**Background**

Survey crews map farmland, quarries and power lines from small clearings with no runway. Multirotor drones land there but fly for less than an hour. Plain fixed-wing drones fly long enough but need a landing strip. The crews need a hybrid VTOL fixed-wing drone: it rises and lands vertically, and flies its survey on a wing.

**Goals**

- Carry a 2 kg payload for 3 hours, drawing about 310 W in cruise.
- Survey at no more than 22 m/s, so that pictures stay sharp.
- Take off from and land in a clearing of 5 × 5 m.
- Let one person rig the wing and tail, and change batteries, without tools.

**Constraints**

- Wing span: 2.5 m.
- Mass ready to fly, without payload: 11.25 kg.
- Packed for an estate car, no piece may exceed 1.7 × 0.6 m in plan.
- The camera measures up to 120 mm long, 100 mm wide and 65 mm high. It hangs from four M4 screws, 84 mm apart across the aircraft and 60 mm along it. It looks straight down through a 50 mm opening and should hang near the centre of mass.
- Supply: 45.6 V nominal, to suit the crews' chargers.
- Manoeuvre load: 3 g with full payload.
- Outdoor use from -20 to 45 °C, including light rain.
- Volume: 120 aircraft a year. It is a mid-priced product: cost matters, but not ahead of endurance.
- The maker is a small drone firm with its own assembly and paint shop. Its suppliers cover casting, machining, moulding, sheet metal, welding, printing, plastics forming, wood and foam cutting, springs, extrusions and electronics. Composite laminating is not available, though stock composite sections can be bought.

---

**What three hours and a hover cost**

Cruise takes 310 W × 3 h = 930 Wh. Two 22.8 V, 25 Ah packs in series give 45.6 V and 1,140 Wh, which leaves 210 Wh for hovering only if they are run flat. They weigh 5.2 kg, nearly half the mass allowed.

The target take-off mass is 13.25 kg. Without laminated shells I expect about 12.75 kg empty, so I size structure and rotors for 14.75 kg.

**Separate rotors for lifting and cruising**

Tilting rotors would save a motor. But a 16 × 5.4 inch propeller, which suits hovering, advances 137 mm per turn. At 20 m/s it would need 8,750 rpm before it pulled at all. A coarser one would hover worse, and each tilt joint adds a servo and a failure. I use four fixed lift rotors and one 16 × 10 inch pusher.

In hover each rotor lifts 14.75 × 9.81 / 4 = 36 N. Ideal power through its 0.13 m² disc is about 385 W. At 60 % overall efficiency the four take 2.6 kW, or 56 A. With a propeller efficiency of 70 %, the shaft needs about 0.8 N m at 6,550 rpm. A motor with an 8 mm stack would give just 0.8 N m lasting, with nothing in hand for a hot day. So the stack is 12 mm long, at 63 g more per motor, and gives 1.1 N m lasting and 1.5 N m peak. Rated in air of 25 °C with windings at 125 °C, it keeps √(80 / 100) = 89 % of its lasting torque at 45 °C: 0.98 N m. At 9,000 rpm thrust rises to about 68 N. Each rotor leans 5° outward.

The rotors stand 820 mm apart lengthwise and 794 mm across, on two booms under the wing. The rear discs clear the pylon's lug behind the trailing edge by 26 mm.

**A wing that fits in a car**

The wing has about 0.55 m² and a Clark Y section. At 14.75 kg and a lift coefficient of 1.4 it stalls near 17.5 m/s, so I plan to cruise at 20 m/s. A gust can take away the 2.5 m/s between them, so the autopilot starts the lift rotors when the airspeed falls to 18.5 m/s. It also banks no more than 20° on the wing, where the stall rises to 17.5 / √(cos 20°) = 18.1 m/s.

One joint per side would leave a panel 1.15 m long with a 0.9 m boom across it, too wide to pack. A second joint at 412 mm from the centre, just outside the boom's centreline, solves that. The V-tail sits on the fuselage. On the booms it would tie left and right together.

Carbon tubes carry the bending. At 3 g each half-wing lifts 217 N. About 90 % of that acts outside the root joint, centred 0.52 m out: 102 N m. The 20 × 17 mm tube has a section modulus of 375 mm³, so it sees 272 MPa. The weight of panel and boom relieves this to an estimated 69 N m and 184 MPa. A 16 × 13 mm tube would see 450 MPa unrelieved; it serves at the outer joint, where I estimate 38 N m.

Each joint also has a 4 mm incidence pin and a push-button latch. The incidence pin stands 25 mm proud, so it turns the panel true before lock pin and plugs meet. The button snaps into the lock pin's neck and frees at about 6 N.

**Skins without laminating**

Injection tools for shells this large would not pay at 120 a year. Printing every skin would be slow and heavy. I vacuum-form them in ASA: 1 mm on the wing, 1.2 mm on fuselage and booms.

Thin ASA buckles, so rigid foam cores back the wing skins. On the upper skin, which lift compresses, they leave strips of at most about 25 mm free, except over the aileron servo, where bending is small. Such a strip buckles at 3.6 × 2,000 MPa × (1/25)² = 11.5 MPa. I estimate 7 MPa at 3 g and 45 °C. White paint limits heating in the sun.

Carbon caps of 3 × 3 mm and webs of 3 mm birch plywood form the spar. Ribs and fuselage frames are laser-cut from the same plywood, with tabs that locate the fuselage frames. Sculpted pieces such as tail panels, wing tips, fairings, pylons and legs are printed in PA12 powder, which needs no tool.

**Batteries forward, camera between the rotors**

The packs lie side by side in the nose, under a hatch with captive wing screws. Three 6 mm foam pads take up length, so slightly longer packs still fit. The camera hangs under the avionics tray, midway between the rotors. Two printed rails above hold M4 inserts, so it is screwed on from below alone. At its lower corners about 71 mm is free under the tray.

**Booms and legs**

A rotor at 68 N bends its boom with 68 × 0.285 = 19 N m where the tube leaves the core. The 20 × 18 mm carbon tube then sees 72 MPa. The formed shell gives shape and cover. Motor screws clamp only aluminium: base, spacers and a 2 mm plate under the nylon deck. Nylon would creep and loosen them.

Two printed legs and a fin under the tail stand the aircraft up. The fin stands on two carbon rods in the tail block.

**The pusher behind the tail**

Its motor bolts to an aluminium firewall, whose flange passes the thrust into the printed tail block. The motor gives 1.3 N m lasting and 2.6 N m peak. Cruise needs about 0.43 N m: 250 W at the shaft and 5,500 rpm. The propeller tip passes 26 mm above flat ground, so grass must be short. Can the crews promise that? If not, legs and fin must grow.

**Moving the surfaces**

An aileron measures 587 × 48 mm. In a 34 m/s dive, with a hinge coefficient of 0.3, it needs 708 Pa × 0.028 m² × 0.048 m × 0.3 = 0.29 N m. The linkage brings this to about 0.24 N m at the servo, which gives 0.3 N m lasting and 0.9 N m peak. The ruddervators need less. An aramid strip serves as hinge and seals the gap.

**Power through joints that unplug themselves**

A 125 A fuse joins the packs, and the autopilot holds the current to 120 A. Each lift motor draws up to 35 A and has its own pair of 40 A contacts in the root plug and boom plug. The contacts float, so tubes and pins bear the flight loads. Leads run in grooves in the foam. Waves in the boom leads give slack to lower a pod's cover and unplug its controller.

An inlet on the avionics hatch cools the pusher's controller. A duct carries air and rain past the autopilot and the board.

**Building and mending it**

1. Join frames, floors and board, and bond them into the lower shell.
2. Add the tail block and seam strips, then close the upper shell.
3. Screw in the firewall with its motor.
4. Build each wing panel on its lower skin and close it. Bolt the finished boom under the inner panel.
5. Click the root fairings onto their panels, which hold them true while they are bonded to the fuselage.
6. Screw the leads to the board through the avionics hatch, then fit the autopilot above it.

The firewall, motors, booms, servos and legs unscrew later.

**Check against the brief**

- Span 2.5 m: met.
- Mass 11.25 kg: missed. The estimate is 12.75 kg, the price of formed skins over plywood and foam, and of lift motors that can hover in the heat. Held to 13.25 kg at take-off, payload falls to about 0.5 kg. Will the crews accept 14.75 kg at take-off, or a lighter camera?
- Payload 2 kg for 3 hours at 310 W: missed if the packs are drained by the usual 80 %, as 912 Wh is less than cruise takes. It needs bigger packs or a lower draw. The drag at 14.75 kg has to be worked out, then tested. Even with the packs run flat, the reserve is only five minutes' hover, and the extra mass eats into it.
- Speed: 20 m/s planned, under the limit of 22 m/s; to be tested, with little margin over the stall. The lift coefficient of 1.4 is a guess: at 1.25 the stall reaches 18.5 m/s, so the whole wing's value must be calculated. Flight tests must confirm the speed at which the autopilot starts the lift rotors, and its limit on bank; each start eats into the hover reserve.
- Clearing: the aircraft fits, at 2.5 × 1.52 m with its rotors; holding position in wind is to be tested.
- Rigging and batteries without tools: met, with six latches, hatch wing screws, straps and plugs.
- Packing: met. The fuselage is longest at 1.46 m with pitot tube and motor, and 0.41 m wide with its propeller level.
- Camera room, screws and 50 mm port: met. A camera of full size covers half of the payload's socket, so its own plug must sit at that corner. A view straight down isn't shown: the tray slopes 3° nose down when the rotors are level, so its angle must be matched to the pitch in cruise. Balance is estimated a few millimetres ahead of the rotors' middle.
- 45.6 V: met.
- 3 g: not shown; to be tested. Before that, the joiners' 184 MPa needs the tube maker's limit, and the skins' 7 MPa must include the sun's heat.
- Rain and -20 to 45 °C: to be tested, with a hover at full mass at 45 °C. The duct lets rain out at the pusher's controller, which isn't specified as sealed: it needs sealing or a water trap.
- Cost: not costed.

One more trade-off remains. To save mass there is no battery contactor and no fuse in each motor branch, so a branch fault has only the main fuse. A fault below 125 A could set a lead alight in its foam groove, so every motor branch needs a fuse at the board that carries its peak draw yet protects its lead. That need is missed. The ratings have to be worked out from a trial of how hot the leads run in their grooves. The board also needs room for a fused terminal for each lift motor, as the two on each side share one. The model below still lacks these fuses, and they hold up its release.

design.py (build123d, millimetres) builds the pieces and their assembly, and ends with product, the parts list, where each made piece names the folder of its shop programs. Its other words: bodies: what moves as one, the first standing still; joins: how the copies of a body hold; joints: a tree, each at 0 in the pose drawn; stops: copies that meet at the end of a range; loops: pins that close a linkage; springs: their two ends; cables: drawn only; order: each copy with the way it comes from, and how far; show: about six seconds of the product at work; carries: the load of its use; yearly: how many are made in a year; spec: the ratings, loads, sizes and flows of such a product; drives: what moves each axis; tools: tool points with their payload; balances: it walks, flies, swims or balances. Part 1 of 4:

FILE: design.py
import functools
import math

from build123d import *

# Left and right are the pilot's: the left wing lies at +x, and the nose points to -y. Handed pieces are drawn for the left.
BOND = 0.15  # glue line
TRIM = BOND / 2  # each rim and end of a formed shell stands back by half a glue line
PLY = 3  # frames, ribs and webs
DRAFT = 3
M3_HOLE, M4_HOLE = 3.4, 4.5
INSERTS = {3: (4, 5), 4: (5, 8)}  # heat-set inserts by thread: hole, length
UP = (Align.CENTER, Align.CENTER, Align.MIN)
DOWN = (Align.CENTER, Align.CENTER, Align.MAX)

# ---- Fuselage, in BODY: the halves part at z = 0
BODY = Location((0, 0, 182), (3, 0, 0))
BODY_WALL = 1.2
BODY_ROWS = [  # y, half width, depth, height, fullness
    (-465, 9, 9, 9, 2), (-445, 38, 29, 35, 2.2), (-420, 56, 39, 54, 2.3), (-375, 75, 50, 77, 2.3), (-305, 91, 60, 97, 2.3),
    (-210, 99, 69, 109, 2.3), (-100, 100, 78, 111, 2.3), (0, 98, 85, 107, 2.3), (180, 88, 93, 95, 2.3), (300, 74, 84, 83, 2.3),
    (450, 53, 67, 67, 2.2), (560, 40, 48, 53, 2.1), (650, 32, 36, 42, 2.1), (740, 27, 28, 32, 2), (824, 23, 23, 23, 2), (840, 23, 23, 23, 2)]
NOSE, STERN = BODY_ROWS[0][0], BODY_ROWS[-1][0]
LINING = BODY_WALL + BOND  # where what is bonded inside the shell begins
HATCHES = {  # the plane of its rim, length, half the pitch of its screws, shell
    "battery": (Location((0, -260, 53), (6, 0, 0)), 290, 45, 1),
    "avionics": (Location((0, 220, 65), (-5, 0, 0)), 350, 30, 1),
    "payload": (Location((0, 30, -35), (180, 0, 0)), 210, 78, -1)}  # this one has its screws at the front
HATCH_GAPS = (1, 0.8)  # at the tongue, at the screws
HATCH_SCREW_IN, HATCH_SCREW_L, HATCH_FERRULE, HATCH_WING = 12, 8, (7, 4), (2.5, 12, 10)  # wing screws, which also lift the hatch
HATCH_RELIEF = 22  # the lip falls back under the battery hatch's front corners, so that it can tilt
SEAM_STRIP, SEAM_END = (16, 0.8), 678  # laps the halves' seam from inside, up to the vents
FRAME_WALL, FRAME_LAP, FRAME_LIP = 2, 11, 6
SEAL_W, SEAL_T, SEAL_ROOM, SEAL_IN = 3, 1.5, 1.1, (1.2, 0.5)  # foam tape, squeezed by 27 %; in from the opening's ends and sills
TONGUE_W, TONGUE_REACH, TONGUE_SLOPES = 24, 5, {"battery": 35, "avionics": 5, "payload": 12}  # a hatch slides in along its tongue
INLET_Y, INLET_PORT = 124, 20
DUCT_W, DUCT_YS, DUCT_FLOOR = 31, (-91, -8), 15  # in the avionics hatch's plane
DRAIN_YS, DRAIN_D = (-96, 192), 3  # at the low points of the belly
INLET_ROWS = [(0, 18, 13, 17), (16, 18, 13, 18), (32, 17, 12, 17), (42, 14, 9, 13), (47, 10, 6, 6)]  # y, half width below and above, height
VENT_YS, VENT_W, VENT_Z, VENT_LEAN = (684, 696, 708, 720), 4, (-5, -15), 3
LEAD_HOLE_Y, LEAD_HOLE, GROMMET_IN = 821, 14, 0.6  # the grommet bends to the shell, and lies so far in on the mean
BUSH_D, BUSH_SPIGOT, BUSH_CAP, BUSH_L, BUSH_BREAK = 18, 8, 3, 44, 0.5
BUSH_PILOT = (14.4, 2)  # enters the trimmed nose of the shells, with room for their scatter
PITOT_D, PITOT_OUT, PITOT_IN = 5, 80, 52

# ---- Frames inside the fuselage
BULKHEAD_Y = {"nose": -428, "battery": -88.5, "wing": 184, "bay": 414, "tail": 560}
TAB, TAB_PLAY = 14, 0.2
FLOOR_Z, TRAY_Z, SHELF_Z = -29.5, 1.5, -21.5  # middle planes
FLOOR_TABS, NOSE_TABS, TRAY_TABS, SHELF_TABS, CHEEK_TABS = (-50, 0, 50), (0,), (-30, 30), (-28, 28), (14, 40)
CHEEK_X, CHEEK_TOPS, SHELF_W = 55, (68, 50), 84
BATTERY, BATTERY_Y = (62, 200, 85), -190  # 6S 25 Ah pack
BATTERY_BAY, BATTERY_PAD, BATTERY_PADS = 216, 6, 3
STOP, STOP_Y = (120, 16), BULKHEAD_Y["battery"] - PLY - BATTERY_BAY
FUSE_BOX, FUSE_Y = (56, 22, 16), -322
SWITCH_Y, SWITCH_DIP, SWITCH_HOLE, SWITCH_NUT_IN = -310, 17, 8.2, 1.5  # in the nose's left flank, so many degrees below the seam
STRAP_W, STRAP_T, STRAP_YS = 20, 1, (-245, -135)
QS8, QS8_PITCH, QS8_PIN, QS8_NOSE, QS8_AT = (28, 14, 22), 13, 8, (25, 11, 12), (22, -362)  # QS8-S battery connector: the mated pair stands 2 x 22 high
QS8_FLANGE, QS8_SCREWS, LEAD_CUP = (32, 2.5), 24, (8, 4)  # its flange's length and thickness; the cup in which a main lead ends
PAYLOAD_Y, PAYLOAD_HOLES, PAYLOAD_SOCKET_AT, LENS_PORT = 14, (84, 60), (42, -46), 50  # four M4, midway between the rotors
MAIN_LEAD_Y = -74  # the main leads rise ahead of the payload's room
SENSOR_LEAD_Y = -370
BOARD, BOARD_R, BOARD_Y, BOARD_HOLES, WIRE_PAD_HOLE = (84, 112, 1.6), 3, 112, (74, 102), 4.4
BOARD_PADS = {  # where its leads are screwed on or plugged
    "battery+": (12, -47), "battery-": (-12, -47), "pusher+": (8, -17), "pusher-": (-8, -5), "pusher": (-36, 36), "outputs": (-13, 50), "power": (17, 50),
    "wing+": (30, -22), "wing-": (30, -36), "lift": (36, -3), "aileron": (36, 10), "ruddervator": (36, 23)}  # these five on the left, and mirrored on the right
POST_H, PILLAR_H, DECK_T, DAMPER, AUTOPILOT = 10, 30, 2, (12, 12, 6), (44, 82, 16)
TERMINAL, LUG_T, LUG_L, LUG_BARRELS = (8, 7), 1.2, 17, {6: 5.5, 10: 6.5}  # M4 screw terminals; the barrels of cable lugs by mm2
LUG_TURNS = {"battery+": 180, "battery-": 180, "wing+": 230, "wing-": 165, "pusher+": 0, "pusher-": 0}  # from aft; the pusher's lie under the board
FIREWALL_D, FIREWALL_T, FIREWALL_PROUD, FIREWALL_EYE, FIREWALL_BREAK, FIREWALL_THREAD = 38, 12, 2.5, 14, 0.5, 8
FIREWALL_FLANGE, FIREWALL_VENTS = (46, 2), (8, 36)  # the flange bears the thrust; the vents, with their circle, face those of the motor
FIREWALL_SCREW_IN, FIREWALL_SCREW_TURN = 8.5, 22.5  # two diameters of shell stay behind each screw; from upright, between vents and motor screws
TAIL_BLOCK_L, LINER_START, LINER_RING = 20, 724, 11  # the tail block runs on as a liner to the stern, and ends in a ring for the firewall

# ---- Wing, in WING: the chord plane is z = 0
INCIDENCE = 2
WING = Location((0, 0, 230), (-INCIDENCE, 0, 0))
SKIN = 1
CORE = SKIN + BOND  # where what is bonded inside the skins begins
ROOT_X, JOINT_X, TIP_X = 103, 412, 1150
ROOT_LE, TIP_LE, WING_TE = -92, 14, 182
TE_LAND = 2
# Clark Y as Bezier points in parts of the chord; each side runs on straight to the trailing edge
CLARK_Y = {1: [(0, 0), (0.003, 0.04), (0.12, 0.105), (0.45, 0.1155), (0.7, 0.063)], -1: [(0, 0), (0.002, 0.03), (0.08, 0.0345), (0.25, 0.028125)]}
TIP_ROWS = [  # x, leading edge, trailing edge, rise
    (TIP_X, TIP_LE, WING_TE, 0), (1168, 18, 183, 1), (1186, 27, 186, 4), (1203, 43, 192, 10), (1218, 68, 200, 17),
    (1231, 103, 210, 24), (1242, 150, 222, 30), (1250, 208, 234, 34)]
TIP_SPIGOT, PRINT_WALL = 12, 1.2
FAIRING_ROWS = [(ROOT_X, ROOT_LE, WING_TE), (97, -93, 183), (91, -97, 185), (84, -106, 191), (75, -118, 202), (58, -134, 222)]
FAIRING_WALL, GRIP = 1.5, (28, 76, 8)  # grip: the white finger blade on the fairing: from, to, height
SPAR_Y, CAP = 54.5, 3
MAIN_JOINER, OUTER_JOINER = (20, 17, 40.5), (16, 13, 42.5)  # diameter, bore, y; they bear 69 and 38 N m at 3 g
SADDLE_L, SADDLE_WALL = 30, 1.3
JOINER_Z, JOINER_PLAY, SLEEVE_WALL = 8, 0.1, 1
INNER_RIB_X, OUTER_RIB_X = 273.5, 561.5
FOAM_PLAY, FOAM_TE, FOAM_ROOMS = 0.3, 155, (24, 8)  # the foam cores' glue line and rear edge; room for latches and for pins' seats behind the end ribs
FOAM_BAY, FOAM_LAND = 24, 8  # the widest strip of skin that no foam backs, along the spars and over a core's slots; the foam beside a slot
POWER_WAY, SERVO_WAY = (32, 14), (8, 3.5, 95)  # grooves in the cores: width and height from below; width, floor and y from above
ROOT_FACE = {"latch": (-11, 14), "dowel": (125, 4.5), "plug": (97, 7), "power": (-48, 3.5)}  # y, z on the faces that part
OUTER_FACE = {"latch": (0, 14), "dowel": (125, 4.5), "plug": (97, 7)}
DOWEL_D, DOWEL_OUT, DOWEL_SEAT, DOWEL_NOSE, DOWEL_BREAK, COLLAR_L = 4, 25, 3 * PLY, (1, 5), 0.3, 18  # the incidence pin enters ahead of lock pin and plugs
PLUG_BODIES, POWER_CONTACTS = {"power": (39, 9), "plug": (11, 5)}, (13.8, 6.9, 2.8)  # a D-sub 9W4, shell size B: plus, minus and pulse of a motor on each side; a three-pole servo connector
PLUG_FLANGES, PLUG_LS = {"power": (53, 12.5), "plug": (19, 7)}, {"power": 10, "plug": 7}
CONTACT_FLOAT = 0.4  # each way, so that tubes and pins bear the flight loads; drawn as play round the contacts
LEAD_EYE, POWER_EYE, POWER_EYE_PITCH = 6.5, 17, 19.4
AILERON_X, HINGE_Y, HINGE_GAP = 560, 134, 1.5
END_GAP, NOTCH_R, REAR_SPAR_Y, AILERON_NOSE = 1.5, 2, 123.5, 7
STRIP_W, STRIP_T = 12, 0.3  # aramid hinge strip
AILERON_L = TIP_X - AILERON_X - 2 * END_GAP
AILERON_THROW, RUDDERVATOR_THROW = (-28, 22), (-20, 28)  # trailing edge down, up

# ---- Tail, in TAIL: x runs along the panel
TAIL_RISE = 32
TAIL = Location((0, 0, 220), (0, -TAIL_RISE, 0))
TAIL_FOIL = dict.fromkeys((1, -1), [(0, 0), (0.002, 0.025), (0.1, 0.06), (0.392, 0.0608), (0.62, 0.038)])
TAIL_ROWS = [(44, 613, 812), (310, 699, 830), (330, 710, 832), (348, 729, 833), (361, 754, 834), (370, 786, 835), (374, 814, 836)]
TAIL_ROOT, TAIL_END = TAIL_ROWS[0][0], TAIL_ROWS[1][0]
STUB_ROWS = [TAIL_ROWS[0], (38, 610, 812), (31, 602, 813), (22, 588, 816), (12, 570, 820)]
TAIL_WALL, RUDDERVATOR_X, RUDDERVATOR_CHORD, TAIL_HORN_X = 1, 62, 45, 133
TAIL_SHOULDER, TAIL_SHOULDER_EYES = 2.2, [((641, 718), 15.6, 5), ((752, 776), 4, 1.5)]  # its length; y, height and radius of each opening
TAIL_FACE = {"latch": (705, 1), "dowel": (648, 0), "plug": (675, 0)}
ROD_D, ROD_BORE, ROD_Y, ROD_SPAN = 8, 5, 745, (8, 218)
FIN_ROWS = [(20, 752, 828, 9), (110, 694, 820, 12), (215, 626, 810, 15)]  # z, leading edge, trailing edge, thickness
FIN_ROD_YS, FIN_ROD_D, FIN_ROD_ZS, FIN_POST = (729, 780), 6, (-78, 22), 9  # two carbon rods stand the fin in the tail block
SKID, SKID_SLOTS = (10, 82, 20), ((-26, 16), (-3, 10), (22, 20))

# ---- Latch, on the face that parts: the lock pin runs along +x into the panel
PIN_D, PIN_NECK, PIN_L, PIN_NOSE, PIN_FLANGE, PIN_SEAT = 5, 3, 20.5, (1.6, 3.5), (8, 1.5), 2 * PLY
PIN_RAMP, PIN_BREAK, PIN_WAY = 2, 0.2, 5.4  # the neck's two shoulders; the pin's way through the housing
LATCH_PLAY = 0.5  # each way along the pin, for the scatter of two ribs and a sawn housing
LATCH_L, LATCH_W, LATCH_Z, LATCH_FLOOR, LATCH_BORE = 19, 14, (-8.5, 5.5), -7, 9
BUTTON_X, BUTTON_D, BUTTON_EYE, BUTTON_TRAVEL, BUTTON_POCKET, BUTTON_HOLE = 11, 8.9, 6, 1.5, (6, 3.2), 10.5
BUTTON_TOP, OUTER_BUTTON_TOP = 13, 18  # those over the booms stand taller
BUTTON_FOOT, BUTTON_EYE_Z, BUTTON_BREAKS = LATCH_FLOOR + BUTTON_TRAVEL, (BUTTON_EYE - PIN_NECK) / 2, (0.3, 1)
KEEPER_D, KEEPER_L, KEEPER_EYE = 2, 4, 3.8
SPRING_D, SPRING_WIRE, SPRING_COILS, SPRING_FREE = 5.5, 0.5, 2.5, 7.2  # the latch frees at 6 N
SPRING_FITTED = BUTTON_TRAVEL + BUTTON_POCKET[1]

# ---- Booms, in BOOM: the halves part at z = 0
BOOM = Location((397, 14, 199))
BOOM_W, BOOM_H, BOOM_R, BOOM_WALL = 36, 16, 14, 1.2
BOOM_ROOM = BOOM_H - BOOM_WALL - BOND
POD_Y, POD_D, POD_BLEND, POD_TOP_HOLE, POD_WINDOW = 410, 80, 70, 61, 57
CANT, MOTOR_Z = 5, 11  # the rotors lean outward
MOTOR_SPACER, MOTOR_AIR, MOTOR_EYE = (6, 3.2, 5), 1.5, 12  # the motor stands on spacers, clear of the nylon deck
MOTOR_PLATE, MOTOR_PLATE_ARMS = (34, 2), (54, 14)  # its screws clamp only metal, and the plate lifts the deck from below
TUBE, TUBE_SPAN, CORE_END, MOUNT_START, CORE_DECK = (20, 18), (75, 375), 125, 340, 3
BOLT_YS, BOLT_ACCESS = (-42, 56), 10
BOOM_PLUG_Y, BOOM_PLUG_WINDOW = -4.5, (10.4, 41, 1.5)  # the boom plugs into the wing as it is bolted on
CORE_FLOOR, BOOM_STRIP = (-26, -10.5), (14, 1.8)  # the core is closed underneath where the leg bears: up to y, below z
COVER_D, COVER_T, COVER_SCREWS = 56, 1.5, 43
PYLON_ROWS = [(7, -128, 184, 31), (16, -119, 183, 31), (23, -108, 182, 30), (29, -99, 181, 29), (36, -87, 180, 28)]  # z, front, rear, width
PYLON_LUG = (12, 170, 181, 39)  # width, from, to, top
KNOB_YS, KNOB_Z, KNOB_HEAD = (-109, -44), -6, (10, 4)
KNOB_L, LEG_NUT, LEG_NUT_X = 14, (7, 16, 3), 13.7  # M4, into a nut plate behind the core's wall
KNOB_PASS = 6.5  # through the shell, with room for its scatter; the core locates the knob
LEG_ROWS = [(-196, -19, -72, -28, 8), (-21, -17.5, -122, -34, 15), (7, -17.5, -124, -32, 15)]  # z, x, leading edge, trailing edge, thickness; the head is solid
LEG_WALL, FOOT = 1.6, (14, 52, 3)

# ---- Drives
LIFT_MOTOR = {"d": 58, "h": 28, "base": 5, "stack": 12, "cap": 7, "shaft": 5, "bearing": (11, 5), "screws": (3, 25), "slots": 24}
PUSHER_MOTOR = {"d": 50, "h": 50, "base": 8, "stack": 30, "cap": 7, "shaft": 8, "bearing": (16, 5), "screws": (4, 30), "slots": 12}
LIFT_HUB, PROP_PILOT, PROP_SCREWS, CLAMP_T = (22, 5), 4, 12, 1.5  # two M3, 12 apart, round a 4 mm pilot
PUSHER_HUB, PUSHER_STUD = (26, 12), 26
LIFT_BLADE = [(0, 17, 4), (12, 18, 4), (30, 27, 3.4), (60, 39, 3), (90, 40, 2.6), (130, 33, 2.1), (170, 24, 1.6), (193, 16, 1.2), (203, 7, 0.8)]  # r, chord, thickness
PUSHER_BLADE = [(0, 19, 10), (14, 19, 9), (35, 25, 6), (65, 32, 4.6), (100, 31, 3.6), (140, 25, 2.6), (175, 17, 1.8), (195, 10, 1.2), (203, 4, 0.8)]
LIFT_PITCH, PUSHER_PITCH = 5.4 * 25.4, 10 * 25.4
LIFT_ESC, PUSHER_ESC = (24, 48, 11), (40, 76, 20)
SERVO, SERVO_AXIS, SERVO_LUG, SERVO_ARM, LINK_T = (35, 30, 10), 6, 4, 18, 1.5  # 10 mm wing servo, lying flat
SERVO_WINDOW = ((-43, 7), (-15, 33))  # x, y from the middle of the arm's hub
SERVO_LUG_YS, SERVO_LUG_X, SERVO_SEAT = (-SERVO_AXIS - SERVO_LUG, SERVO[1] - SERVO_AXIS + SERVO_LUG), -21, -2.6
HORN_EYE, HORN_TANG, HORN_BACK = (-9, -11), (12, 4), 13  # its eye from the front of its tang; tang; tang behind the hinge
HORN_FOOT, HORN_SLOT_SIZE = 8, (HORN_TANG[0] + 2.5, LINK_T + 2 * BOND)
CLEVIS, LINK_PIN, LINK_PIN_L, PUSHROD_D = (5, 19, 5), 2, 6, 2.5
SERVO_LEAD_SLOT = (11, 5)  # passes the servo's plug


# ================================================================ Shapes

def block(xs, ys, zs):
    return Solid.make_box(xs[1] - xs[0], ys[1] - ys[0], zs[1] - zs[0], Plane((xs[0], ys[0], zs[0])))


def rod(d, start, end):
    way = Vector(end) - Vector(start)
    return Solid.make_cylinder(d / 2, way.length, Plane(start, z_dir=way))


def around(middle, size):
    return middle - size / 2, middle + size / 2


def spot(place, *point):
    return (place * Pos(*point)).position


def way(place, *direction):
    return spot(place, *direction) - place.position


def trim(xs=(-TIP_X, TIP_X), ys=(NOSE, STERN), side=1):
    """What is kept of a formed shell whose rim lies at z = 0."""
    return block((xs[0] + TRIM, xs[1] - TRIM), (ys[0] + TRIM, ys[1] - TRIM), sorted((side * TRIM, side * 200)))


def curve(points):
    return Edge.make_spline(points, parameters=list(range(len(points))))


def mirrored(part):
    with BuildPart() as twin:
        mirror(part, Plane.YZ)
    return twin.part


def other(place, flip="x"):
    """The same place on the right side, for a piece that is mirrored, or symmetric, along its own axis flip."""
    plane = Plane(place)
    origin, x, z = (Vector(-v.X, v.Y, v.Z) for v in (plane.origin, plane.x_dir, plane.z_dir))
    return Plane(origin, x * (-1 if flip == "x" else 1), z * (-1 if flip == "z" else 1)).location


def between(rows, at):
    """The row at a station, on curves that pass through the given rows and never overshoot them."""
    rates = [[(v - u) / (b[0] - a[0]) for u, v in zip(a, b)] for a, b in zip(rows, rows[1:])]
    slopes = [rates[0], *([2 * p * q / (p + q) if p * q > 0 else 0 for p, q in zip(a, b)] for a, b in zip(rates, rates[1:])), rates[-1]]
    k = min(max(sum(row[0] <= at for row in rows) - 1, 0), len(rows) - 2)
    h = rows[k + 1][0] - rows[k][0]
    t = (at - rows[k][0]) / h
    return [(1 + 2 * t) * (1 - t) ** 2 * a + t * (1 - t) ** 2 * h * p + t * t * (3 - 2 * t) * b + t * t * (t - 1) * h * q
            for a, b, p, q in zip(rows[k], rows[k + 1], slopes[k], slopes[k + 1])]


def root_of(rising, low, high):
    for _ in range(40):
        middle = (low + high) / 2
        low, high = (middle, high) if rising(middle) < 0 else (low, middle)
    return low


@functools.cache
def body_row(y):
    _, *squares, fullness = between([(r[0], r[1] ** 2, r[2] ** 2, r[3] ** 2, r[4]) for r in BODY_ROWS], y)
    return *(math.sqrt(max(v, 1)) for v in squares), fullness


def body_point(y, turn, side):
    """A point of the fuselage's skin, turn radians round from the left seam, above (1) or below (-1) it."""
    half, depth, height, n = body_row(y)
    high = height if side > 0 else depth
    across, up = math.cos(turn), abs(math.sin(turn))
    reach = (abs(across) ** n + up ** n) ** (-1 / n)
    return Vector((half - math.tan(math.radians(DRAFT)) * high * up * reach) * across * reach, y, side * high * up * reach)


def body_normal(y, turn, side):
    across = body_point(y, min(turn + 0.001, math.pi), side) - body_point(y, max(turn - 0.001, 0), side)
    return (body_point(y + 0.2, turn, side) - body_point(y - 0.2, turn, side)).cross(across).normalized() * side


def body_inside(y, turn, side, inset):
    """The point inset from the skin, in the same station."""
    normal = body_normal(y, turn, side)
    point = body_point(y, turn, side) - Vector(normal.X, 0, normal.Z) * (inset / (1 - normal.Y ** 2))
    return Vector(point.X, y, point.Z if 0 < turn < math.pi else 0)


def body_arc(y, side, inset=0.0):
    return [body_inside(y, math.pi * k / 16, side, inset) for k in range(17)]


def body_width(y, z, inset=0.0):
    """Half the fuselage's width at a station and height."""
    side = math.copysign(1, z)
    return body_inside(y, root_of(lambda turn: abs(body_inside(y, turn, side, inset).Z) - abs(z), 0.01, math.pi / 2), side, inset).X


def on_skin(x, y, side):
    """A place on the fuselage's skin, with z pointing out."""
    turn = root_of(lambda t: x - body_point(y, t, side).X, 0, math.pi)
    return Plane(body_point(y, turn, side), z_dir=body_normal(y, turn, side)).location


def body_stations(start=NOSE, end=STERN):
    """Stations that crowd toward nose and stern, where the skin turns fastest."""
    middle, reach = (NOSE + STERN) / 2 + 4, (STERN - NOSE) / 2 + 6
    first, last = (math.asin((y - middle) / reach) for y in (start, end))
    count = max(round((last - first) / 0.045), 6)
    return [middle + reach * math.sin(first + (last - first) * k / count) for k in range(count + 1)]


@functools.cache
def body_half(side, inset=0.0, start=NOSE, end=STERN):
    arcs = [body_arc(y, side, inset) for y in body_stations(start, end)]
    return Solid.make_loft([Wire([curve(arc), Edge.make_line(arc[-1], arc[0])]) for arc in arcs])


def body_solid(inset, start, end):
    sections = [(body_arc(y, 1, inset), body_arc(y, -1, inset)) for y in body_stations(start, end)]
    return Solid.make_loft([Wire([curve(upper), curve([upper[0], *lower[1:-1], upper[-1]])]) for upper, lower in sections])


@functools.cache
def body_layer(side, outer=0.0, inner=BODY_WALL, start=NOSE, end=STERN):
    """What lies between two depths under the skin of one half."""
    pairs = [(body_arc(y, side, outer), body_arc(y, side, inner)) for y in body_stations(start, end)]
    return Solid.make_loft([Wire([curve(a), Edge.make_line(a[-1], b[-1]), curve(b), Edge.make_line(b[0], a[0])]) for a, b in pairs])


def foil_side(foil, side, le, te, inset, count=12):
    """One side of an airfoil as (y, z), inset from its skin: the curved part from the leading edge, then the end of the straight flank."""
    poles, chord = foil[side], te - TE_LAND - le - SKIN
    points = [(le + inset, 0)]
    for k in range(1, count + 1):
        row, t = [Vector(*pole) * chord for pole in poles], k / count
        while len(row) > 2:
            row = [a + (b - a) * t for a, b in zip(row, row[1:])]
        along = (row[1] - row[0]).normalized()
        point = row[0] + (row[1] - row[0]) * t + Vector(-along.Y, along.X) * (SKIN - inset)
        points.append((le + SKIN + point.X, side * point.Y))
    (y, z), fall = points[-1], flank_fall(foil, side)
    end = min(te, y + abs(z) / fall)
    return points + [(end, z - side * fall * (end - y))]


def flank_fall(foil, side):
    return foil[side][-1][1] / (1 - foil[side][-1][0])


def foil_z(foil, side, le, te, inset, y):
    points = foil_side(foil, side, le, te, inset, 60)
    (y0, z0), (y1, z1) = next((pair for pair in zip(points, points[1:]) if pair[1][0] >= y), points[-2:])
    return z0 + (z1 - z0) * (y - y0) / (y1 - y0)


def foil_edges(x, points, rise=0):
    spots = [Vector(x, y, z + rise) for y, z in points]
    return [curve(spots[:-1]), Edge.make_line(*spots[-2:])]


def foil_wire(foil, x, le, te, rise=0, inset=0.0, stop=0):
    """The closed section at x; stop cuts it off so far ahead of its trailing edge."""
    sides = [[*foil_side(foil, side, le, te, inset)[:-1], (te - stop, foil_z(foil, side, le, te, inset, te - stop))] for side in (1, -1)]
    return Wire([*foil_edges(x, sides[0], rise), *foil_edges(x, sides[1], rise), Edge.make_line(*((x, s[-1][0], s[-1][1] + rise) for s in sides))])


def foil_solid(foil, rows, inset=0.0, stop=0):
    return Solid.make_loft([foil_wire(foil, *row, inset=inset, stop=stop) for row in rows], ruled=len(rows) == 2)


def wing_row(x):
    return x, ROOT_LE + (TIP_LE - ROOT_LE) * (x - ROOT_X) / (TIP_X - ROOT_X), WING_TE


def tail_row(x):
    return tuple(a + (b - a) * (x - TAIL_ROOT) / (TAIL_END - TAIL_ROOT) for a, b in zip(*TAIL_ROWS[:2]))


def wing_z(x, y, side, inset=0.0):
    return foil_z(CLARK_Y, side, *wing_row(x)[1:], inset, y)


def tail_z(x, y, side, inset=0.0):
    return foil_z(TAIL_FOIL, side, *tail_row(x)[1:], inset, y)


def wing_solid(x0, x1, inset=0.0, stop=0):
    return foil_solid(CLARK_Y, [wing_row(x0), wing_row(x1)], inset, stop)


def tail_solid(x0, x1, inset=0.0, stop=0):
    return foil_solid(TAIL_FOIL, [tail_row(x0), tail_row(x1)], inset, stop)


def wing_skin(side, x0, x1):
    wires = []
    for x, le, te in (wing_row(x0), wing_row(x1)):
        out, inner = (foil_side(CLARK_Y, side, le, te, inset) for inset in (0, SKIN))
        lands = [(out[0], inner[0]), (inner[-1], (te, 0)), ((te, 0), out[-1])]
        wires.append(Wire([*foil_edges(x, out), *foil_edges(x, inner), *(Edge.make_line((x, *a), (x, *b)) for a, b in lands)]))
    return Solid.make_loft(wires, ruled=True)


def boom_plan(inset=0.0):
    with BuildSketch() as plan:
        Rectangle(BOOM_W - 2 * inset, 2 * POD_Y)
        with Locations((0, POD_Y), (0, -POD_Y)):
            Circle(POD_D / 2 - inset)
        fillet([v for v in plan.vertices() if abs(abs(v.X) - BOOM_W / 2 + inset) < 1e-6], POD_BLEND + inset)
    return plan.sketch


@functools.cache
def boom_half(inset=0.0):
    with BuildPart() as half:
        extrude(boom_plan(inset), BOOM_H - inset)
        draft(half.faces().filter_by(lambda f: abs(f.normal_at().Z) < 0.5), Plane.XY, DRAFT)
        fillet(half.edges().group_by(Axis.Z)[-1], BOOM_R - inset)
    return half.part


@functools.cache
def boom_solid(inset=0.0):
    with BuildPart() as boom:
        add(boom_half(inset))
        mirror(about=Plane.XY)
    return boom.part


def plate(sketch, thickness=PLY):
    """A flat piece about its middle plane."""
    with BuildPart() as piece:
        extrude(sketch, thickness / 2, dir=(0, 0, 1), both=True)
    return piece.part


def tube(d, bore, length):
    with BuildPart() as piece:
        with BuildSketch():
            Circle(d / 2)
            if bore:
                Circle(bore / 2, mode=Mode.SUBTRACT)
        extrude(amount=length)
    return piece.part


# ================================================================ Places

def across(y):
    """A plate across the fuselage: its x is the body's x, its y the body's z."""
    return Plane((0, y, 0), (1, 0, 0), (0, -1, 0)).location


def along(x, y=0, z=0):
    """A rib or a spanwise tube: its x is the chord, its z the span."""
    return Plane((x, y, z), (0, 1, 0), (1, 0, 0)).location


AFT = Rot(-90, 0, 0)  # z points to the tail
UPSIDE_DOWN = Rot(0, 180, 0)
WING_IN_BODY, TAIL_IN_BODY = BODY.inverse() * WING, BODY.inverse() * TAIL
SLEEVE_AT = spot(WING_IN_BODY, 0, MAIN_JOINER[2], JOINER_Z)
SLEEVE_D = MAIN_JOINER[0] + 2 * SLEEVE_WALL
FIREWALL = Pos(0, STERN + FIREWALL_PROUD, 0) * AFT
FIREWALL_SCREWS = [Pos(0, STERN + FIREWALL_PROUD - FIREWALL_SCREW_IN, 0) * Rot(0, upright + s * FIREWALL_SCREW_TURN, 0) for upright, s in ((0, 1), (180, -1), (180, 1), (0, -1))]
FIREWALL_SEAT = body_point(STERN, math.radians(90 - FIREWALL_SCREW_TURN), 1).sub(Vector(0, STERN, 0)).length
SWITCH = Plane(body_point(SWITCH_Y, math.radians(SWITCH_DIP), -1), z_dir=body_normal(SWITCH_Y, math.radians(SWITCH_DIP), -1)).location
LENS = HATCHES["payload"][0].inverse() * Pos(on_skin(0, PAYLOAD_Y, -1).position) * UPSIDE_DOWN
INLET = on_skin(0, INLET_Y + INLET_ROWS[1][0] + 4, 1)
FIN_HOLES = [Plane(on_skin(0, y, -1).position, (1, 0, 0), (0, 0, -1)).location for y in FIN_ROD_YS]
FIN_RODS = [Pos(0, y, FIN_ROD_ZS[0]) for y in FIN_ROD_YS]
FIN_ROD_L = FIN_ROD_ZS[1] - FIN_ROD_ZS[0]
SHELL_HOLES = [  # through the upper shell, on the left: place with z pointing out, diameter
    (WING_IN_BODY * along(ROOT_X, MAIN_JOINER[2], JOINER_Z), SLEEVE_D + 0.5), (WING_IN_BODY * along(ROOT_X, *ROOT_FACE["plug"]), LEAD_EYE),
    *((WING_IN_BODY * along(ROOT_X, *ROOT_FACE["power"]) * Pos(y, 0, 0), POWER_EYE) for y in around(0, POWER_EYE_PITCH)),
    (TAIL_IN_BODY * along(TAIL_ROOT, ROD_Y), ROD_D + 0.5), (TAIL_IN_BODY * along(TAIL_ROOT, *TAIL_FACE["plug"]), LEAD_EYE)]
SHELL_HOLE_DEPTH = 36
FACES = {"root": WING * Pos(ROOT_X, 0, 0), "outer": WING * Pos(JOINT_X, 0, 0), "tail": TAIL * Pos(TAIL_ROOT, 0, 0)}
# On the wing, the inner panel carries both latches, so the outer one faces inboard
LATCHES = [FACES["root"] * Pos(0, *ROOT_FACE["latch"]), FACES["outer"] * Pos(0, *OUTER_FACE["latch"]) * Rot(0, 0, 180), FACES["tail"] * Pos(0, *TAIL_FACE["latch"])]


def hatch_screws(name):
    """Where a hatch's two screws bear on its skin, in the hatch's own plane."""
    plane, length, pitch, side = HATCHES[name]
    y = root_of(lambda y: side * ((plane.inverse() * on_skin(pitch, y, side)).position.Y - length / 2 + HATCH_SCREW_IN), *sorted((plane.position.Y, plane.position.Y + side * length)))
    seats = [Plane(on_skin(x, y, side)) for x in (pitch, -pitch)]
    return [plane.inverse() * Plane(seat.origin, Vector(0, 1, 0).cross(seat.z_dir), seat.z_dir).location for seat in seats]


def motor_seat(lean):
    """The seat of a rear lift motor in its boom; lean is 1 where it tilts toward +x."""
    return Pos(0, POD_Y, MOTOR_Z) * Rot(0, lean * CANT, 0)


def bolt_seat(y):
    """Where a boom bolt meets the inside of the lower skin, in BOOM."""
    at = spot(WING.inverse() * BOOM, 0, y, 24)
    return Pos(0, y, spot(BOOM.inverse() * WING, at.X, at.Y, wing_z(at.X, at.Y, -1, CORE)).Z)


BOOM_PLUG = bolt_seat(BOOM_PLUG_Y) * Pos(0, 0, BOND / 2 - PLY) * Rot(0, 90, 0)  # in BOOM; the socket's flange lies on the lower skin
SOLE = Pos(0, SPAR_Y, wing_z(ROOT_X, SPAR_Y, -1, CORE)) * Rot(math.degrees(math.atan(flank_fall(CLARK_Y, -1))), 0, 0) * Pos(0, -SPAR_Y, 0)  # the foam cores' flat underside, in WING


class Flap:
    """A control surface's hinge and linkage. hinge: on the hinge line at the horn, in the panel; the rest is in the hinge's frame."""

    def __init__(self, hinge, under, fall, servo, throw):
        self.hinge, self.throw = hinge, throw
        self.horn = Pos(0, HORN_BACK, under + fall * HORN_BACK) * Rot(math.degrees(math.atan(fall)), 0, 0)
        self.servo = Pos(0, *servo)
        self.horn_eye, self.arm_eye = spot(self.horn, 0, *HORN_EYE), spot(self.servo, 0, 0, -SERVO_ARM)
        link = self.horn_eye - self.arm_eye
        self.length = link.length
        self.pushrod = Pos(self.arm_eye) * Rot(math.degrees(math.atan2(link.Z, link.Y)), 0, 0)

    def servo_angle(self, angle):
        eye = self.horn_eye.rotate(Axis.X, angle)
        return root_of(lambda a: self.length - (eye - spot(self.servo * Rot(a, 0, 0), 0, 0, -SERVO_ARM)).length, -70, 70)


AILERON_MID = (AILERON_X + TIP_X) / 2
AILERON_Z = wing_z(AILERON_MID, HINGE_Y, 1, SKIN + STRIP_T / 2)
AILERON = Flap(Pos(AILERON_MID, HINGE_Y, AILERON_Z), wing_z(AILERON_MID, HINGE_Y, -1) - AILERON_Z, flank_fall(CLARK_Y, -1), (-56, 3 - AILERON_Z), AILERON_THROW)
# The underside of the aileron's top skin, which its formed lower shell is bonded to
AILERON_TOP = Pos(AILERON_MID, HINGE_Y, wing_z(AILERON_MID, HINGE_Y, 1, SKIN)) * Rot(-math.degrees(math.atan(flank_fall(CLARK_Y, 1))), 0, 0)
TAIL_SWEEP = math.degrees(math.atan((TAIL_ROWS[1][2] - TAIL_ROWS[0][2]) / (TAIL_END - TAIL_ROOT)))
TAIL_HINGE_Y = tail_row(TAIL_HORN_X)[2] - RUDDERVATOR_CHORD
TAIL_HINGE_Z = tail_z(TAIL_HORN_X, TAIL_HINGE_Y, 1, STRIP_T / 2)
RUDDERVATOR = Flap(Pos(TAIL_HORN_X, TAIL_HINGE_Y, TAIL_HINGE_Z) * Rot(0, 0, TAIL_SWEEP), tail_z(TAIL_HORN_X, TAIL_HINGE_Y, -1) - TAIL_HINGE_Z,
                   flank_fall(TAIL_FOIL, -1), (-72, -TAIL_HINGE_Z), RUDDERVATOR_THROW)
RUDDERVATOR_SPAN = (RUDDERVATOR_X - TAIL_HORN_X, TAIL_END - TAIL_HORN_X - 4)  # of the notch, along the hinge
TAIL_STRIP = Rot(-math.degrees(math.atan(flank_fall(TAIL_FOIL, 1))), 0, 0)
TAIL_STRIP_L = RUDDERVATOR_SPAN[1] - RUDDERVATOR_SPAN[0] - 2


# ================================================================ Fuselage

def hatch_opening(name):
    plane, length, _, _ = HATCHES[name]
    return plane * block((-120, 120), around(0, length), (0, 80))


def hatch_layer(name, outer, inner):
    """The fuselage between two depths under its skin, round a hatch and in the hatch's own plane."""
    plane, length, _, side = HATCHES[name]
    start, end = around(plane.position.Y, length + 2 * FRAME_LAP + 24)
    return plane.inverse() * body_layer(side, outer, inner, start, end)


def nose_opening():
    return rod(2 * (BODY_ROWS[0][1] - BODY_WALL), (0, NOSE - 1, 0), (0, NOSE + 6, 0))


def make_upper_shell():
    with BuildPart() as shell:
        add(body_layer(1))
        add(trim(), mode=Mode.INTERSECT)
        add([nose_opening(), hatch_opening("battery"), hatch_opening("avionics")], mode=Mode.SUBTRACT)
        for place, d in SHELL_HOLES:
            with Locations(place, other(place)):
                Cylinder(d / 2, SHELL_HOLE_DEPTH, align=DOWN, mode=Mode.SUBTRACT)
        with Locations(*(FIREWALL_SCREWS[k] for k in (0, 3))):
            Cylinder(M3_HOLE / 2, 30, align=UP, mode=Mode.SUBTRACT)
    return shell.part


def vent_line(y):
    return (y - VENT_LEAN / 2, VENT_Z[1]), (y + VENT_LEAN / 2, VENT_Z[0])


BELLY_HOLES = [(LEAD_HOLE_Y, LEAD_HOLE), *((y, DRAIN_D) for y in DRAIN_YS)]


def make_lower_shell():
    with BuildPart() as shell:
        add(body_layer(-1))
        add(trim(side=-1), mode=Mode.INTERSECT)
        add([nose_opening(), hatch_opening("payload")], mode=Mode.SUBTRACT)
        with BuildSketch(Plane.YZ):
            for y in VENT_YS:
                low, high = (Vector(*p) for p in vent_line(y))
                SlotCenterPoint((low + high) / 2, high, VENT_W)
        extrude(amount=40, both=True, mode=Mode.SUBTRACT)  # cooling outlets
        with Locations(*FIN_HOLES):
            Cylinder(FIN_ROD_D / 2 + BOND, 10, mode=Mode.SUBTRACT)
        with Locations(SWITCH):
            Cylinder(SWITCH_HOLE / 2, 10, mode=Mode.SUBTRACT)
        for y, d in BELLY_HOLES:
            with Locations((0, y, 0)):
                Cylinder(d / 2, 120, align=DOWN, mode=Mode.SUBTRACT)
        with Locations(*(FIREWALL_SCREWS[k] for k in (1, 2))):
            Cylinder(M3_HOLE / 2, 30, align=UP, mode=Mode.SUBTRACT)
    return shell.part


def make_seam_strip(front):  # from that bulkhead to the next; it stands above the lower shell's rim and locates the upper one
    width, thickness = SEAM_STRIP
    start = BULKHEAD_Y[front] + PLY / 2 + BOND
    end = next((y - PLY / 2 - BOND for y in BULKHEAD_Y.values() if y > start), SEAM_END)
    with BuildPart() as strip:
        for y in body_stations(start, end):
            flank = [(body_inside(y, 0, 1, LINING).X, 0), *((min(body_width(y, s * z, LINING) for s in (1, -1)), z) for z in (width / 4, width / 2))]
            with BuildSketch(Plane(across(y))):
                with BuildLine():
                    for s in (1, -1):
                        outer, inner = ([(x - inset, s * z) for x, z in flank] for inset in (0, thickness))
                        Spline(*outer)
                        Spline(*inner)
                        Line(outer[-1], inner[-1])
                make_face()
        loft()
    return strip.part


def hatch_span(name):
    length = HATCHES[name][1]
    return -length / 2 + HATCH_GAPS[0], length / 2 - HATCH_GAPS[1]


def make_hatch(name):
    with BuildPart() as hatch:
        add(hatch_layer(name, 0, BODY_WALL))
        add(trim(ys=hatch_span(name)), mode=Mode.INTERSECT)
        with Locations(*hatch_screws(name)):
            Cylinder(M3_HOLE / 2, 8, mode=Mode.SUBTRACT)
        if name == "avionics":
            with Locations(HATCHES[name][0].inverse() * INLET):
                Cylinder(INLET_PORT / 2, 10, mode=Mode.SUBTRACT)
        if name == "payload":
            with Locations(LENS):
                Cylinder(LENS_PORT / 2, 20, mode=Mode.SUBTRACT)
    return hatch.part


def seal_track(name, play=0.0):
    """Round the lip of a hatch's frame. It ends at both sides of the tongue, which laps under the shell. With play: its groove."""
    length, (end, sill) = HATCHES[name][1], SEAL_IN
    with BuildPart() as track:
        add(block((-120, 120), around(0, length - 2 * (end - play)), (sill - play, 80)))
        add(block((-120, 120), around(0, length - 2 * (end + SEAL_W + play)), (sill + 0.8 * SEAL_W + play, 80)), mode=Mode.SUBTRACT)
        if not play:
            add(block(around(0, TONGUE_W + 0.2), (-length, 0), (0, 80)), mode=Mode.SUBTRACT)
        elif name == "battery":
            add(block((-120, 120), (-length / 2, HATCH_RELIEF - length / 2), (-1, 80)))
    return track.part


def make_hatch_seal(name):  # at its free thickness
    with BuildPart() as seal:
        add(hatch_layer(name, BODY_WALL + SEAL_ROOM - SEAL_T, BODY_WALL + SEAL_ROOM))
        add(seal_track(name), mode=Mode.INTERSECT)
    return seal.part


def make_hatch_frame(name):  # the lip that a hatch lies on
    length, (hole, depth) = HATCHES[name][1], INSERTS[3]
    with BuildPart() as frame:
        add(hatch_layer(name, LINING, LINING + FRAME_WALL))
        add(block((-120, 120), around(0, length + 2 * FRAME_LAP), (-8, 80)), mode=Mode.INTERSECT)
        add(block((-120, 120), (-length / 2 + FRAME_LIP, length / 2 - HATCH_SCREW_IN - 7), (4, 80)), mode=Mode.SUBTRACT)
        add(block(around(0, TONGUE_W + 1), (-length / 2 - TONGUE_REACH - 1, 0), (4, 80)), mode=Mode.SUBTRACT)
        if name != "payload":  # that one lets water out
            add(hatch_layer(name, 0.5, BODY_WALL + SEAL_ROOM) & seal_track(name, 0.2), mode=Mode.SUBTRACT)
        for seat in hatch_screws(name):
            with Locations(seat * Pos(0, 0, -LINING - 0.8)):
                Cylinder(hole + 0.5, depth + 1.5, align=DOWN)
            with Locations(seat):
                Cylinder(hole / 2, depth + 6, align=DOWN, mode=Mode.SUBTRACT)
    return frame.part


def make_hatch_tongue(name):
    front, slope = -HATCHES[name][1] / 2 - 0.3, math.radians(TONGUE_SLOPES[name])
    with BuildPart() as tongue:
        add(hatch_layer(name, LINING, LINING + 2))
        add(block(around(0, TONGUE_W), (front, front + 20), (0, 80)), mode=Mode.INTERSECT)
        extrude(tongue.faces().sort_by(Axis.Y)[0], TONGUE_REACH, dir=(0, -math.cos(slope), -math.sin(slope)))
    return tongue.part


def make_inlet():
    top = body_row(INLET_Y)[2]

    def scoop(inset, rows):
        wires = []
        for y, low, high, height in rows:
            outline = Wire.make_polygon([(x, INLET_Y + y, top + z) for x, z in ((inset - low - 2, -8), (low + 2 - inset, -8), (high - inset, height - inset), (inset - high, height - inset))])
            wires.append(outline.fillet_2d(4 - inset, outline.vertices().sort_by(Axis.Z)[2:]))
        return Solid.make_loft(wires)

    with BuildPart() as inlet:
        add(scoop(0, INLET_ROWS))
        add(scoop(1.6, [(-1, *INLET_ROWS[0][1:]), *INLET_ROWS[1:-2], (INLET_ROWS[-2][0] - 1, *INLET_ROWS[-2][1:])]), mode=Mode.SUBTRACT)
        add(body_half(1, -BOND, INLET_Y - 20, INLET_Y + 70), mode=Mode.SUBTRACT)
    return inlet.part


def make_air_duct():  # leads the inlet's air and rain past autopilot and board to the pusher's controller
    front, rear = DUCT_YS
    with BuildPart() as duct:
        add(block(around(0, DUCT_W), DUCT_YS, (DUCT_FLOOR, 40)))
        add(block(around(0, DUCT_W - 2 * PRINT_WALL), (front + PRINT_WALL, rear + 1), (DUCT_FLOOR + PRINT_WALL, 40)), mode=Mode.SUBTRACT)
        add(HATCHES["avionics"][0].inverse() * body_half(1, LINING, INLET_Y - 20, INLET_Y + 120), mode=Mode.INTERSECT)
    return duct.part


def body_outline(y, inset=BODY_WALL + BOND / 2, thickness=PLY):
    """The largest outline that a plate across the fuselage can have."""
    upper, lower = ([min((Vector(p.X, p.Z) for p in pair), key=lambda v: v.length) for pair in zip(*(body_arc(at, side, inset) for at in around(y, thickness)))]
                    for side in (1, -1))
    with BuildSketch() as outline:
        with BuildLine():
            add([curve(upper), curve([upper[0], *lower[1:-1], upper[-1]])])
        make_face()
    return outline.sketch


BULKHEAD_CUTS = {  # windows (x, z, width, height), slots for level plates (xs, z), slots for the cheeks
    "nose": ([(-22, 14, 16, 24), (22, 14, 16, 24)], [(NOSE_TABS, FLOOR_Z)], False),
    "battery": ([(0, 34, 84, 44), (0, 81, 76, 28), (0, -52, 84, 26), (0, -13, 84, 14), (-77, 8, 20, 56), (77, 8, 20, 56)], [(FLOOR_TABS, FLOOR_Z), (TRAY_TABS, TRAY_Z)], True),
    "wing": ([(0, 65, 90, 108), (0, 91, 170, 70), (0, -55, 76, 42), (0, -10, 32, 12), (-70, -4, 16, 50), (70, -4, 16, 50)], [(TRAY_TABS, TRAY_Z), (SHELF_TABS, SHELF_Z)], True),
    "bay": ([(0, 18, 70, 60), (0, -44, 46, 26)], [(SHELF_TABS, SHELF_Z)], False),
    "tail": ([(0, 2, 50, 68)], [], False)}


def make_bulkhead(name):
    windows, level, cheeks = BULKHEAD_CUTS[name]
    with BuildSketch() as outline:
        add(body_outline(BULKHEAD_Y[name]))
        for x, z, width, height in windows:
            with Locations((x, z)):
                RectangleRounded(width, height, min(width, height, 50) * 0.3, mode=Mode.SUBTRACT)
        for xs, z in level:
            with Locations(*((x, z) for x in xs)):
                Rectangle(TAB + TAB_PLAY, PLY + TAB_PLAY, mode=Mode.SUBTRACT)
        if cheeks:
            with Locations(*((x, z) for x in (-CHEEK_X, CHEEK_X) for z in CHEEK_TABS)):
                Rectangle(PLY + TAB_PLAY, TAB + TAB_PLAY, mode=Mode.SUBTRACT)
        if name == "nose":
            Circle(BUSH_SPIGOT / 2 + 0.1, mode=Mode.SUBTRACT)
    return plate(outline.sketch)


def bay(front, rear):
    """Where the clear room between two bulkheads starts and ends, in y."""
    return BULKHEAD_Y[front] + PLY / 2, BULKHEAD_Y[rear] - PLY / 2


LINK_X = QS8_AT[0] - QS8_PITCH / 2  # of the two poles that the fuse joins


def make_battery_stop():
    with BuildSketch() as stop:
        Rectangle(*STOP, align=(Align.CENTER, Align.MIN))
        fillet(stop.vertices().group_by(Axis.Y)[-1], 4)
        with Locations(*((x, 0) for x in FLOOR_TABS)):
            Rectangle(TAB, 2 * PLY)
    return plate(stop.sketch)


def make_battery_pad():  # at its free thickness
    with BuildSketch() as pad:
        RectangleRounded(*STOP, 2)
    return plate(pad.sketch, BATTERY_PAD)

def make_battery_floor():
    front, rear = bay("nose", "battery")
    edge = [(body_width(y, FLOOR_Z - PLY / 2, LINING), y) for y in body_stations(front, rear)]
    with BuildSketch() as floor:
        with BuildLine():
            Spline(*edge)
            Polyline(edge[-1], (0, rear), (0, front), edge[0])
        make_face()
        mirror(about=Plane.YZ)
        with Locations(*((x, front) for x in NOSE_TABS), *((x, rear) for x in FLOOR_TABS)):
            Rectangle(TAB, 2 * PLY)
        with Locations(*((s * (BATTERY[0] + 0.5 + STRAP_T / 2 + 0.5), y) for s in (1, -1) for y in STRAP_YS)):
            Rectangle(3, STRAP_W + 2, mode=Mode.SUBTRACT)
        with Locations(QS8_AT, (-QS8_AT[0], QS8_AT[1])):
            SlotCenterToCenter(QS8_PITCH, 10, mode=Mode.SUBTRACT)
            with GridLocations(0, QS8_SCREWS, 1, 2):
                Circle(M3_HOLE / 2, mode=Mode.SUBTRACT)
        with Locations((0, BATTERY_Y)), GridLocations(60, 0, 2, 1):
            RectangleRounded(40, 80, 10, mode=Mode.SUBTRACT)
        with Locations(*((x, STOP_Y) for x in FLOOR_TABS)):
            Rectangle(TAB + TAB_PLAY, PLY + TAB_PLAY, mode=Mode.SUBTRACT)
        with Locations((LINK_X, FUSE_Y), (-LINK_X, FUSE_Y)):
            Circle(5, mode=Mode.SUBTRACT)
        with Locations((0, SENSOR_LEAD_Y)):
            SlotOverall(12, LEAD_EYE, rotation=90, mode=Mode.SUBTRACT)
    return plate(floor.sketch)


def make_avionics_tray():
    front, rear = bay("battery", "wing")
    with BuildSketch() as tray:
        with Locations((0, (front + rear) / 2)):
            Rectangle(2 * CHEEK_X - PLY, rear - front)
        with Locations(*((x, y) for x in TRAY_TABS for y in (front, rear))):
            Rectangle(TAB, 2 * PLY)
        with Locations((0, BOARD_Y)):
            RectangleRounded(54, 84, 10, mode=Mode.SUBTRACT)
            with GridLocations(*BOARD_HOLES, 2, 2):
                Circle(M3_HOLE / 2, mode=Mode.SUBTRACT)
        with Locations((0, -8)):
            RectangleRounded(64, 100, 10, mode=Mode.SUBTRACT)
        with Locations((0, MAIN_LEAD_Y)):
            SlotOverall(40, 10, mode=Mode.SUBTRACT)
        with Locations((0, PAYLOAD_Y)), GridLocations(*PAYLOAD_HOLES, 2, 2):
            Circle(M4_HOLE / 2, mode=Mode.SUBTRACT)  # the payload hangs here
        with Locations(PAYLOAD_SOCKET_AT):
            Rectangle(*(side + TAB_PLAY for side in PLUG_BODIES["plug"]), rotation=90, mode=Mode.SUBTRACT)
    return plate(tray.sketch)


def make_payload_rail():  # lies on the tray and holds two inserts, so that the payload is screwed on from below alone
    hole, depth = INSERTS[4]
    with BuildPart() as rail:
        with BuildSketch():
            SlotCenterToCenter(PAYLOAD_HOLES[1], 14, rotation=90)
        extrude(amount=FRAME_WALL)
        with GridLocations(0, PAYLOAD_HOLES[1], 1, 2):
            Cylinder(hole, depth, align=UP)
            Hole(hole / 2)
    return rail.part


def make_rear_shelf():
    front, rear = bay("wing", "bay")
    with BuildSketch() as shelf:
        with Locations((0, (front + rear) / 2)):
            Rectangle(SHELF_W, rear - front)
        with Locations(*((x, y) for x in SHELF_TABS for y in (front, rear))):
            Rectangle(TAB, 2 * PLY)
        with Locations((0, 245)):
            RectangleRounded(26, 56, 8, mode=Mode.SUBTRACT)  # air to the underside of the controller
        with Locations(GNSS_AT), GridLocations(0, GNSS_SCREWS, 1, 2):
            Circle(M3_HOLE / 2, mode=Mode.SUBTRACT)
    return plate(shelf.sketch)


def make_wing_cheek():
    front, rear = bay("battery", "wing")
    low, saddle = TRAY_Z - PLY / 2 - 6, SLEEVE_AT.Y + 20
    with BuildSketch() as cheek:
        Polygon((front, low), (rear, low), (rear, CHEEK_TOPS[1]), (saddle + 40, CHEEK_TOPS[1] + 4), (saddle, CHEEK_TOPS[0] + 4), (front, CHEEK_TOPS[0]), align=None)
        with Locations(*((y, z) for y in (front, rear) for z in CHEEK_TABS)):
            Rectangle(2 * PLY, TAB)
        with Locations((SLEEVE_AT.Y, SLEEVE_AT.Z)):
            Circle(SLEEVE_D / 2 + 0.1, mode=Mode.SUBTRACT)
        for y, z, length, height in ((-36, 38, 76, 48), (128, 26, 80, 28)):
            with Locations((y, z)):
                RectangleRounded(length, height, 10, mode=Mode.SUBTRACT)
    return plate(cheek.sketch)


def make_tail_block():  # takes the rods of both tail panels and of the fin, and spreads the pusher's loads over the tail cone
    (front, rear), end = around(ROD_Y, TAIL_BLOCK_L), STERN + FIREWALL_PROUD - FIREWALL_FLANGE[1]
    with BuildPart() as core:
        add(body_solid(LINING, LINER_START, end))
        with BuildPart(mode=Mode.SUBTRACT):  # the room inside, less block and posts
            add(body_solid(LINING + PRINT_WALL, LINER_START - 1, end - LINER_RING))
            add(block((-40, 40), (front, rear), (-40, 40)), mode=Mode.SUBTRACT)
            with Locations(*FIN_RODS):
                Cylinder(FIN_POST / 2, 2 * FIN_ROD_L, align=UP, mode=Mode.SUBTRACT)
        with Locations(*FIN_RODS):
            Cylinder(FIN_ROD_D / 2 + 0.1, FIN_ROD_L, align=UP, mode=Mode.SUBTRACT)
        socket = TAIL_IN_BODY * along(ROD_SPAN[0] - 0.5, ROD_Y)
        with Locations(socket, other(socket)):
            Cylinder(ROD_D / 2 + 0.1, 40, align=UP, mode=Mode.SUBTRACT)
        with BuildSketch(Plane(across(ROD_Y))):  # leads and air
            with Locations((0, -12)):
                SlotOverall(32, 17)
            with Locations((0, 18)):
                Circle(8)
        extrude(amount=TAIL_BLOCK_L / 2 + 0.5, both=True, mode=Mode.SUBTRACT)
        with Locations(FIREWALL):
            Cylinder(FIREWALL_D / 2 + 0.1, LINER_RING + 4, align=DOWN, mode=Mode.SUBTRACT)
            with PolarLocations(FIREWALL_VENTS[1] / 2 - 2, 4, 45):
                Cylinder(FIREWALL_VENTS[0] / 2, LINER_RING + 2.5, align=DOWN, mode=Mode.SUBTRACT)
        with Locations(*FIREWALL_SCREWS):
            Cylinder(M3_HOLE / 2, 30, align=UP, mode=Mode.SUBTRACT)
        with Locations((0, LEAD_HOLE_Y, 0)):
            Cylinder(RUBBER_GROMMET_OD / 2 + 0.5, 30, align=DOWN, mode=Mode.SUBTRACT)
    return core.part


def make_firewall():
    with BuildPart() as disc:
        Cylinder(FIREWALL_D / 2, FIREWALL_T, align=DOWN)
        chamfer(disc.edges().group_by(Axis.Z)[0], FIREWALL_BREAK)
        Cylinder(FIREWALL_FLANGE[0] / 2, FIREWALL_FLANGE[1], align=DOWN)
        Hole(FIREWALL_EYE / 2)
        with PolarLocations(PUSHER_MOTOR["screws"][1] / 2, 4):
            Hole(M4_HOLE / 2)
        with PolarLocations(FIREWALL_VENTS[1] / 2, 4, 45):
            Hole(FIREWALL_VENTS[0] / 2)
        with Locations(*(FIREWALL.inverse() * place * Pos(0, 0, FIREWALL_D / 2) for place in FIREWALL_SCREWS)):
            Cylinder(1.5, FIREWALL_THREAD, align=DOWN, mode=Mode.SUBTRACT)  # M3
            Cylinder(1.25, FIREWALL_D / 2 - 5, align=DOWN, mode=Mode.SUBTRACT)  # its pilot runs on into the eye
    return disc.part


def make_nose_bush():
    with BuildPart() as bush:
        with BuildSketch(Plane.XZ):
            with BuildLine():
                Polyline((BUSH_D / 2, BUSH_BREAK), (BUSH_D / 2, 0), (BUSH_PILOT[0] / 2, 0), (BUSH_PILOT[0] / 2, -BUSH_PILOT[1]), (BUSH_SPIGOT / 2, -BUSH_PILOT[1]),
                         (BUSH_SPIGOT / 2, BUSH_BREAK - BUSH_L), (BUSH_SPIGOT / 2 - BUSH_BREAK, -BUSH_L),
                         (PITOT_D / 2 + 0.05, -BUSH_L), (PITOT_D / 2 + 0.05, BUSH_CAP), (BUSH_SPIGOT / 2, BUSH_CAP), close=True)
            make_face()
        revolve(axis=Axis.Z)
    return bush.part


def plug_holes(fittings):
    return [(fittings[name], (width + TAB_PLAY, height + TAB_PLAY)) for name, (width, height) in PLUG_BODIES.items() if name in fittings]


def mating_face(fittings, x):
    """Bosses and holes of a fixed face that a panel plugs onto, in the panel's frame."""
    (pin_y, pin_z), (dowel_y, dowel_z) = fittings["latch"], fittings["dowel"]
    boss = [rod(DOWEL_D + 4, (x - DOWEL_SEAT - 1, dowel_y, dowel_z), (x - 1, dowel_y, dowel_z)), rod(PIN_D + 5, (x - PIN_SEAT, pin_y, pin_z), (x - 1, pin_y, pin_z))]
    holes = [rod(PIN_D + 0.1, (x - PIN_SEAT - 1, pin_y, pin_z), (x + 1, pin_y, pin_z)), rod(DOWEL_D + 0.1, (x - DOWEL_SEAT, dowel_y, dowel_z), (x + 1, dowel_y, dowel_z)),
             *(block((x - PLY - 1, x + 1), around(y, width), around(z, height)) for (y, z), (width, height) in plug_holes(fittings))]
    return boss, holes


@functools.cache
def make_wing_fairing():
    boss, holes = mating_face(ROOT_FACE, ROOT_X)
    with BuildPart() as fairing:
        add(foil_solid(CLARK_Y, FAIRING_ROWS))
        with BuildSketch(Plane.YZ.offset(ROOT_X)):
            front, rear, height = GRIP
            low = wing_z(ROOT_X, rear, 1) - 1
            Polygon((front, low), (rear, low), (rear - 6, low + height + 1), (rear - 18, low + height + 1), (front, wing_z(ROOT_X, front, 1) - 0.5), align=None)
        extrude(amount=-PLY)
        with BuildPart(mode=Mode.SUBTRACT):
            add(foil_solid(CLARK_Y, [(ROOT_X - PLY, ROOT_LE, WING_TE), *FAIRING_ROWS[2:]], FAIRING_WALL, 24))
            add(boss, mode=Mode.SUBTRACT)
        add(holes, mode=Mode.SUBTRACT)
        with Locations(along(ROOT_X + 1, MAIN_JOINER[2], JOINER_Z)):
            Cylinder(SLEEVE_D / 2 + 0.1, PLY + 2, align=DOWN, mode=Mode.SUBTRACT)
        add(WING_IN_BODY.inverse() * body_half(1, -BOND, -160, 250), mode=Mode.SUBTRACT)
    return fairing.part


@functools.cache
def make_tail_stub():
    boss, holes = mating_face(TAIL_FACE, TAIL_ROOT)
    with BuildPart() as stub:
        add(foil_solid(TAIL_FOIL, STUB_ROWS))
        with BuildPart(mode=Mode.SUBTRACT):
            add(foil_solid(TAIL_FOIL, [(TAIL_ROOT - PLY, *STUB_ROWS[0][1:]), *STUB_ROWS[2:]], FAIRING_WALL, 26))
            add(boss, mode=Mode.SUBTRACT)
        add(holes, mode=Mode.SUBTRACT)
        add(rod(ROD_D + 0.2, (TAIL_ROOT - PLY - 1, ROD_Y, 0), (TAIL_ROOT + 1, ROD_Y, 0)), mode=Mode.SUBTRACT)
        add(TAIL_IN_BODY.inverse() * body_half(1, -BOND, 550, STERN), mode=Mode.SUBTRACT)
        add(TAIL_IN_BODY.inverse() * block((-50, 50), (540, STERN), (-50, 0.5)), mode=Mode.SUBTRACT)
    return stub.part


def fin_solid(rows, inset=0.0):
    """Level sections, each half an ellipse ahead of its thickest place and a longer half behind it."""
    wires = []
    for z, le, te, thick in rows:
        widest, half = le + 0.35 * (te - le), thick / 2 - inset
        points = [(half * math.sin(a), widest - (widest - le - inset if math.cos(a) > 0 else te - widest - 6 * inset) * math.cos(a), z) for a in (k * math.pi / 8 for k in range(16))]
        wires.append(Wire([Edge.make_spline(points, periodic=True, parameters=list(range(17)))]))
    return Solid.make_loft(wires)
